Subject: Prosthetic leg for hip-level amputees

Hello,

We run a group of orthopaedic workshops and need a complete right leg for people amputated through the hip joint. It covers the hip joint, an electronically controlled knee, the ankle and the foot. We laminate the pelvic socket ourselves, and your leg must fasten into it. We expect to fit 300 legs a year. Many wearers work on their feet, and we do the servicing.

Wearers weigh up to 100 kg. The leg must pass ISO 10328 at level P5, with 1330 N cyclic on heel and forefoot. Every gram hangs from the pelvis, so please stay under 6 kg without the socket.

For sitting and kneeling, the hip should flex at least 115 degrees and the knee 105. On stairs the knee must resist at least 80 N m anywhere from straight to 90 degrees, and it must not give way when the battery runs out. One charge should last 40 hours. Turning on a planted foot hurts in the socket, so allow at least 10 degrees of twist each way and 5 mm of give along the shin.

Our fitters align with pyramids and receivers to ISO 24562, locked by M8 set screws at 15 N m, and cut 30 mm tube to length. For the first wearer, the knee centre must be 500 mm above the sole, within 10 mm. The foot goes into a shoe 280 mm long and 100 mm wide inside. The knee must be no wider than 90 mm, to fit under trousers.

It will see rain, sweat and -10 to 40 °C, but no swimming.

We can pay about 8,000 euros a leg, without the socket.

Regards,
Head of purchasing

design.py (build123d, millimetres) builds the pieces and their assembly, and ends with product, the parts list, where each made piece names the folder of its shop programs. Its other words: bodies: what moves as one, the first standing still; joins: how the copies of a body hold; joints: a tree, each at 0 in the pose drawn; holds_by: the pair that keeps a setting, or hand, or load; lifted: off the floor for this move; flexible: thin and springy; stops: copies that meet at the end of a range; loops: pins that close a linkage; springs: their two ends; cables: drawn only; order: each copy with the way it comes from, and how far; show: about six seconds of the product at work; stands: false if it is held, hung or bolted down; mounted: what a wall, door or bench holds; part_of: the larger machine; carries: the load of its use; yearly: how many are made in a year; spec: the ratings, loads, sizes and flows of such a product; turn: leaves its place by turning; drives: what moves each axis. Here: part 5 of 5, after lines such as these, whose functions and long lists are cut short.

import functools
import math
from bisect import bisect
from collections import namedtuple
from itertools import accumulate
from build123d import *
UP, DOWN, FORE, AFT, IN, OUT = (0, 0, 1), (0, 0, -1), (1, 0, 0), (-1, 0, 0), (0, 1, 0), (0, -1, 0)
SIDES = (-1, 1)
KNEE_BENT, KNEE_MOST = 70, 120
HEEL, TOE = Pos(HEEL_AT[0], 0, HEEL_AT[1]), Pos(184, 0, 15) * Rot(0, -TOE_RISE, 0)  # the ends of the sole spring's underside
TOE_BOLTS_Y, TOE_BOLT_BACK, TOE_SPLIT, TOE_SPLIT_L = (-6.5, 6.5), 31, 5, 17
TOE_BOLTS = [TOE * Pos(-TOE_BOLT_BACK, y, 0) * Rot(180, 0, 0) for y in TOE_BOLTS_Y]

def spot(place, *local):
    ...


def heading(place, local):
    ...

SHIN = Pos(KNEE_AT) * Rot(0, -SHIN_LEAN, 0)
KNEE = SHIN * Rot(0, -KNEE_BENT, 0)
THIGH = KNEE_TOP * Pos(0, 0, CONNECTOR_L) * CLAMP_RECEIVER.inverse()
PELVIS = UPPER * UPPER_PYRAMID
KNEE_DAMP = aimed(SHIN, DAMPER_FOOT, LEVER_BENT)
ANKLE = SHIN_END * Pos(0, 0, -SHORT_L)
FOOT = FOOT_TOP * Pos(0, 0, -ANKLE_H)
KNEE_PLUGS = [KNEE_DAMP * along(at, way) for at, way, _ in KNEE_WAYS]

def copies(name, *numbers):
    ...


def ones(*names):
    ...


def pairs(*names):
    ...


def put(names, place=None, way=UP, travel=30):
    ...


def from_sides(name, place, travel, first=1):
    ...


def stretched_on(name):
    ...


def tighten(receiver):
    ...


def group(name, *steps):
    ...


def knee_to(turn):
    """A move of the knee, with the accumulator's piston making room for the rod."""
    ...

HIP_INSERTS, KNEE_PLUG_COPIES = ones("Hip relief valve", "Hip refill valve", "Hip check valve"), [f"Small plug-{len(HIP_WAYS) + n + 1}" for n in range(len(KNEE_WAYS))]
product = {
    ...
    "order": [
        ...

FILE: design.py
        group("knee rod", put("Knee rod-1"), stretched_on("Piston seal-1"), put("@knee gland", KNEE_DAMP, UP, 45), put("Knee rod nut-1", KNEE_DAMP, UP, 13), put("Knee rod eye-1", KNEE_DAMP, UP, 12), put("Eye bush-1", KNEE_DAMP, OUT, 15)),
        group("cylinder", put("Knee cylinder-1"), put(pairs("Knee check valve", "Relief valve"), KNEE_DAMP, DOWN, 15), *[put(name, place, DOWN, 6) for name, place in zip(KNEE_PLUG_COPIES, KNEE_PLUGS)],
              put("Filling valve-1", KNEE_DAMP, OUT, 15), put(pairs("Valve sleeve"), KNEE_DAMP, DOWN, 15), put("Liner-1", KNEE_DAMP, UP, 66), put("@knee rod", KNEE_DAMP, UP, 60), put("Filling screw-1", KNEE_DAMP, OUT, 8)),
        group("knee damper", put("Damper base-1"), *from_sides("Damper bush", KNEE_DAMP, 12), put(pairs("Cylinder dowel"), KNEE_DAMP, UP, 10), put("Accumulator spring-1", KNEE_DAMP, UP, 40), put("@accumulator", KNEE_DAMP, UP, 40),
              put("Face seal-1", KNEE_DAMP, UP, 5), *[put(f"@motor {n}", KNEE_DAMP, UP, 38) for n in (1, 2)], *from_sides("Home pin", KNEE_DAMP, 7), *[put(f"@valve {n}", KNEE_DAMP, UP, 8) for n in (1, 2)],
              put("@cylinder", KNEE_DAMP, UP, 16), put(pairs("Cylinder screw"), KNEE_DAMP, UP, 60), put("Base screw-1", KNEE_DAMP, DOWN, 62)),
        group("rotor", put("Knee rotor-1"), put("Bumper-2", KNEE, DOWN, 8), put("@knee damper", KNEE_DAMP, DOWN, 30), put("Lever pin-1", KNEE, OUT, 40)),
        group("axle", put("Knee axle-1"), put("Magnet carrier-1", KNEE, IN, 5), put("Magnet-1", KNEE, IN, 5)),
        group("outer cover", put("Outer cover-1"), put(["Power button-1", "Button cap-1"], SHIN, OUT, 30), put("Button nut-1", SHIN, IN, 24)),
        group("inner cover", put("Inner cover-1"), put(["Charging socket-1", "Socket contacts-1"], SHIN, IN, 24), put("Socket nut-1", SHIN, OUT, 18), put("Socket cap-1", SHIN, IN, 10)),
        group("hood", put("Hood-1"), put("Cell pad-1", SHIN, AFT, 10)),

        group("knee", put("Knee frame-1"), put("Base pyramid-1", SHIN, DOWN, 12), put(copies("Base bolt", 1, 2, 3, 4), SHIN, DOWN, 36), put(copies("Load gauge", 1, 2), SHIN, OUT, 5), put(copies("Load gauge", 3, 4), SHIN, IN, 5),
              *[put(f"Knee bush-{n}", SHIN, (0, -side, 0), 12) for n, side in zip((1, 2), SIDES)], put("Assist pin-1", SHIN, OUT, 10), put("@rotor", SHIN, AFT, 80), put("Damper pin-1", SHIN, OUT, 54),
              put("@axle", SHIN, IN, 66), put("Lock screw-3", KNEE, UP, 40), put("Assist spring-1", SHIN, OUT, 8), stretched_on("Axle circlip-1"), put("Knee pyramid-1", KNEE, UP, 16), put(copies("Rotor bolt", 1, 2, 3, 4), KNEE, UP, 36),
              put(copies("Sensor spacer", 1, 2), SHIN, IN, 6), put("Angle board-1", SHIN, IN, 6), put(copies("Sensor screw", 1, 2), SHIN, IN, 14),
              put(copies("Grommet", 1, 2), SHIN, FORE, 14), put("Cell tray-1", SHIN, FORE, 20), put("Cell-1", SHIN, FORE, 20), put(copies("Board spacer", 1, 2, 3, 4), SHIN, FORE, 14), put("Main board-1", SHIN, FORE, 14), put(copies("Board screw", 1, 2, 3, 4), SHIN, FORE, 14),
              put("Gasket-1", SHIN, FORE, 14), put("@hood", SHIN, FORE, 14), put(copies("Hood screw", *range(1, 9)), SHIN, FORE, 12), put("@outer cover", SHIN, OUT, 40), put("@inner cover", SHIN, IN, 40),
              put(copies("Cover screw", 1, 2), SHIN, OUT, 16), put(copies("Cover screw", 3, 4), SHIN, IN, 16), put("Outer panel-1", SHIN, OUT, 12), put("Inner panel-1", SHIN, IN, 12),
              put("Front cover-1", SHIN, FORE, 20), put("Knee cap-1", SHIN, FORE, 35), put(copies("Cap screw", 1, 2), SHIN, FORE, 26)),
        group("sole", put("Sole spring-1"), put("Heel wedge-1", FOOT, UP, 10)),
        group("foot", put("Foot adapter-1"), put("Shaft bush-1", ANKLE, UP, 54), put("Shaft bush-2", ANKLE, UP, 18), put("Torsion cell-1", ANKLE, UP, 45), put("Torsion head-1", ANKLE, UP, 80), put("Stop pin-1", ANKLE, IN, 44),
              stretched_on("Band clamp-1"), stretched_on("Band clamp-2"),
              put("Keel-1", FOOT, DOWN, 10), put(ones("Heel bolt", "Keel bolt"), FOOT, DOWN, 28), put("@sole", FOOT, DOWN, 10), put(copies("Toe bolt", 1, 2), FOOT * TOE_BOLTS[0], UP, 22),
              put(pairs("Toe nut"), FOOT * TOE, UP, 10), stretched_on("Foot shell-1")),
        group("thigh tube", put("Tube adapter-1"), put("Thigh tube-1", THIGH, DOWN, 35)),
        group("angled clamp", put("Angled clamp-1"), put("Clamp band-1", THIGH, UP, 20)),
        group("shin tube", put("Shin tube-1"), put("Tube adapter-2", SHIN, DOWN, 35)),
        put("Socket plate-1"), put("@hip", PELVIS, DOWN, 20), *tighten(0),
        put("@thigh tube", THIGH, DOWN, 20), *tighten(1), put("@angled clamp", THIGH, DOWN, 32), put("Pinch screw-1", THIGH, OUT, 26),
        put("Dome connector-1", KNEE, DOWN, 20), *tighten(2), put("@knee", KNEE, DOWN, 20), *tighten(3),
        put("Double adapter-1", SHIN, DOWN, 20), *tighten(4), put("Shin clamp-1", SHIN, DOWN, 20), *tighten(5), put("@shin tube", SHIN, DOWN, 28), put("Pinch screw-2", SHIN, OUT, 26),
        put("Short adapter-1", SHIN, DOWN, 20), *tighten(6), put("@foot", SHIN, DOWN, 20), *tighten(7),
    ],
    "show": [
        {"move": {**knee_to(-KNEE_BENT), "flexion valve": 90}, "seconds": 1},
        {"move": {"hip": -22}, "seconds": 0.7},
        {"move": {"hip": 40, **knee_to(45), "flexion valve": 0}, "seconds": 1.4},
        {"move": {"hip": 20, **knee_to(-60), "extension valve": 70}, "seconds": 1.1},
        {"move": {"hip": 0, **knee_to(0), "extension valve": 0}, "seconds": 1},
        {"move": {"ankle.slide": 4, "ankle.turn": -12}, "seconds": 0.5},
        {"move": {"ankle.slide": 0, "ankle.turn": 0}, "seconds": 0.4},
    ],
    "carries": [{"on": ["Sole spring-1"], "newtons": 1000, "way": heading(SHIN, UP)}],  # the wearer, who loads the leg only when hip and knee are near straight
    "stands": False,
    "mounted": ["Socket plate-1"],
    "part_of": "pelvic socket, laminated on a cast of the wearer",
    # Loads: the cyclic force of ISO 10328, P5, on heel and forefoot.
    "spec": {"grams": 4900, "volts": 3.7, "run_hours": 40,
             "loads": [*[{"on": "Sole spring-1", "newtons": 1330, "way": heading(SHIN, UP), "at": spot(FOOT * end, back, 0, 0)} for end, back in ((HEEL, 6), (TOE, -TOE_BOLT_BACK))],
                       {"in": "Liner-1", "bar": 200}, {"in": "Hip damper body-1", "bar": 185}]},
}
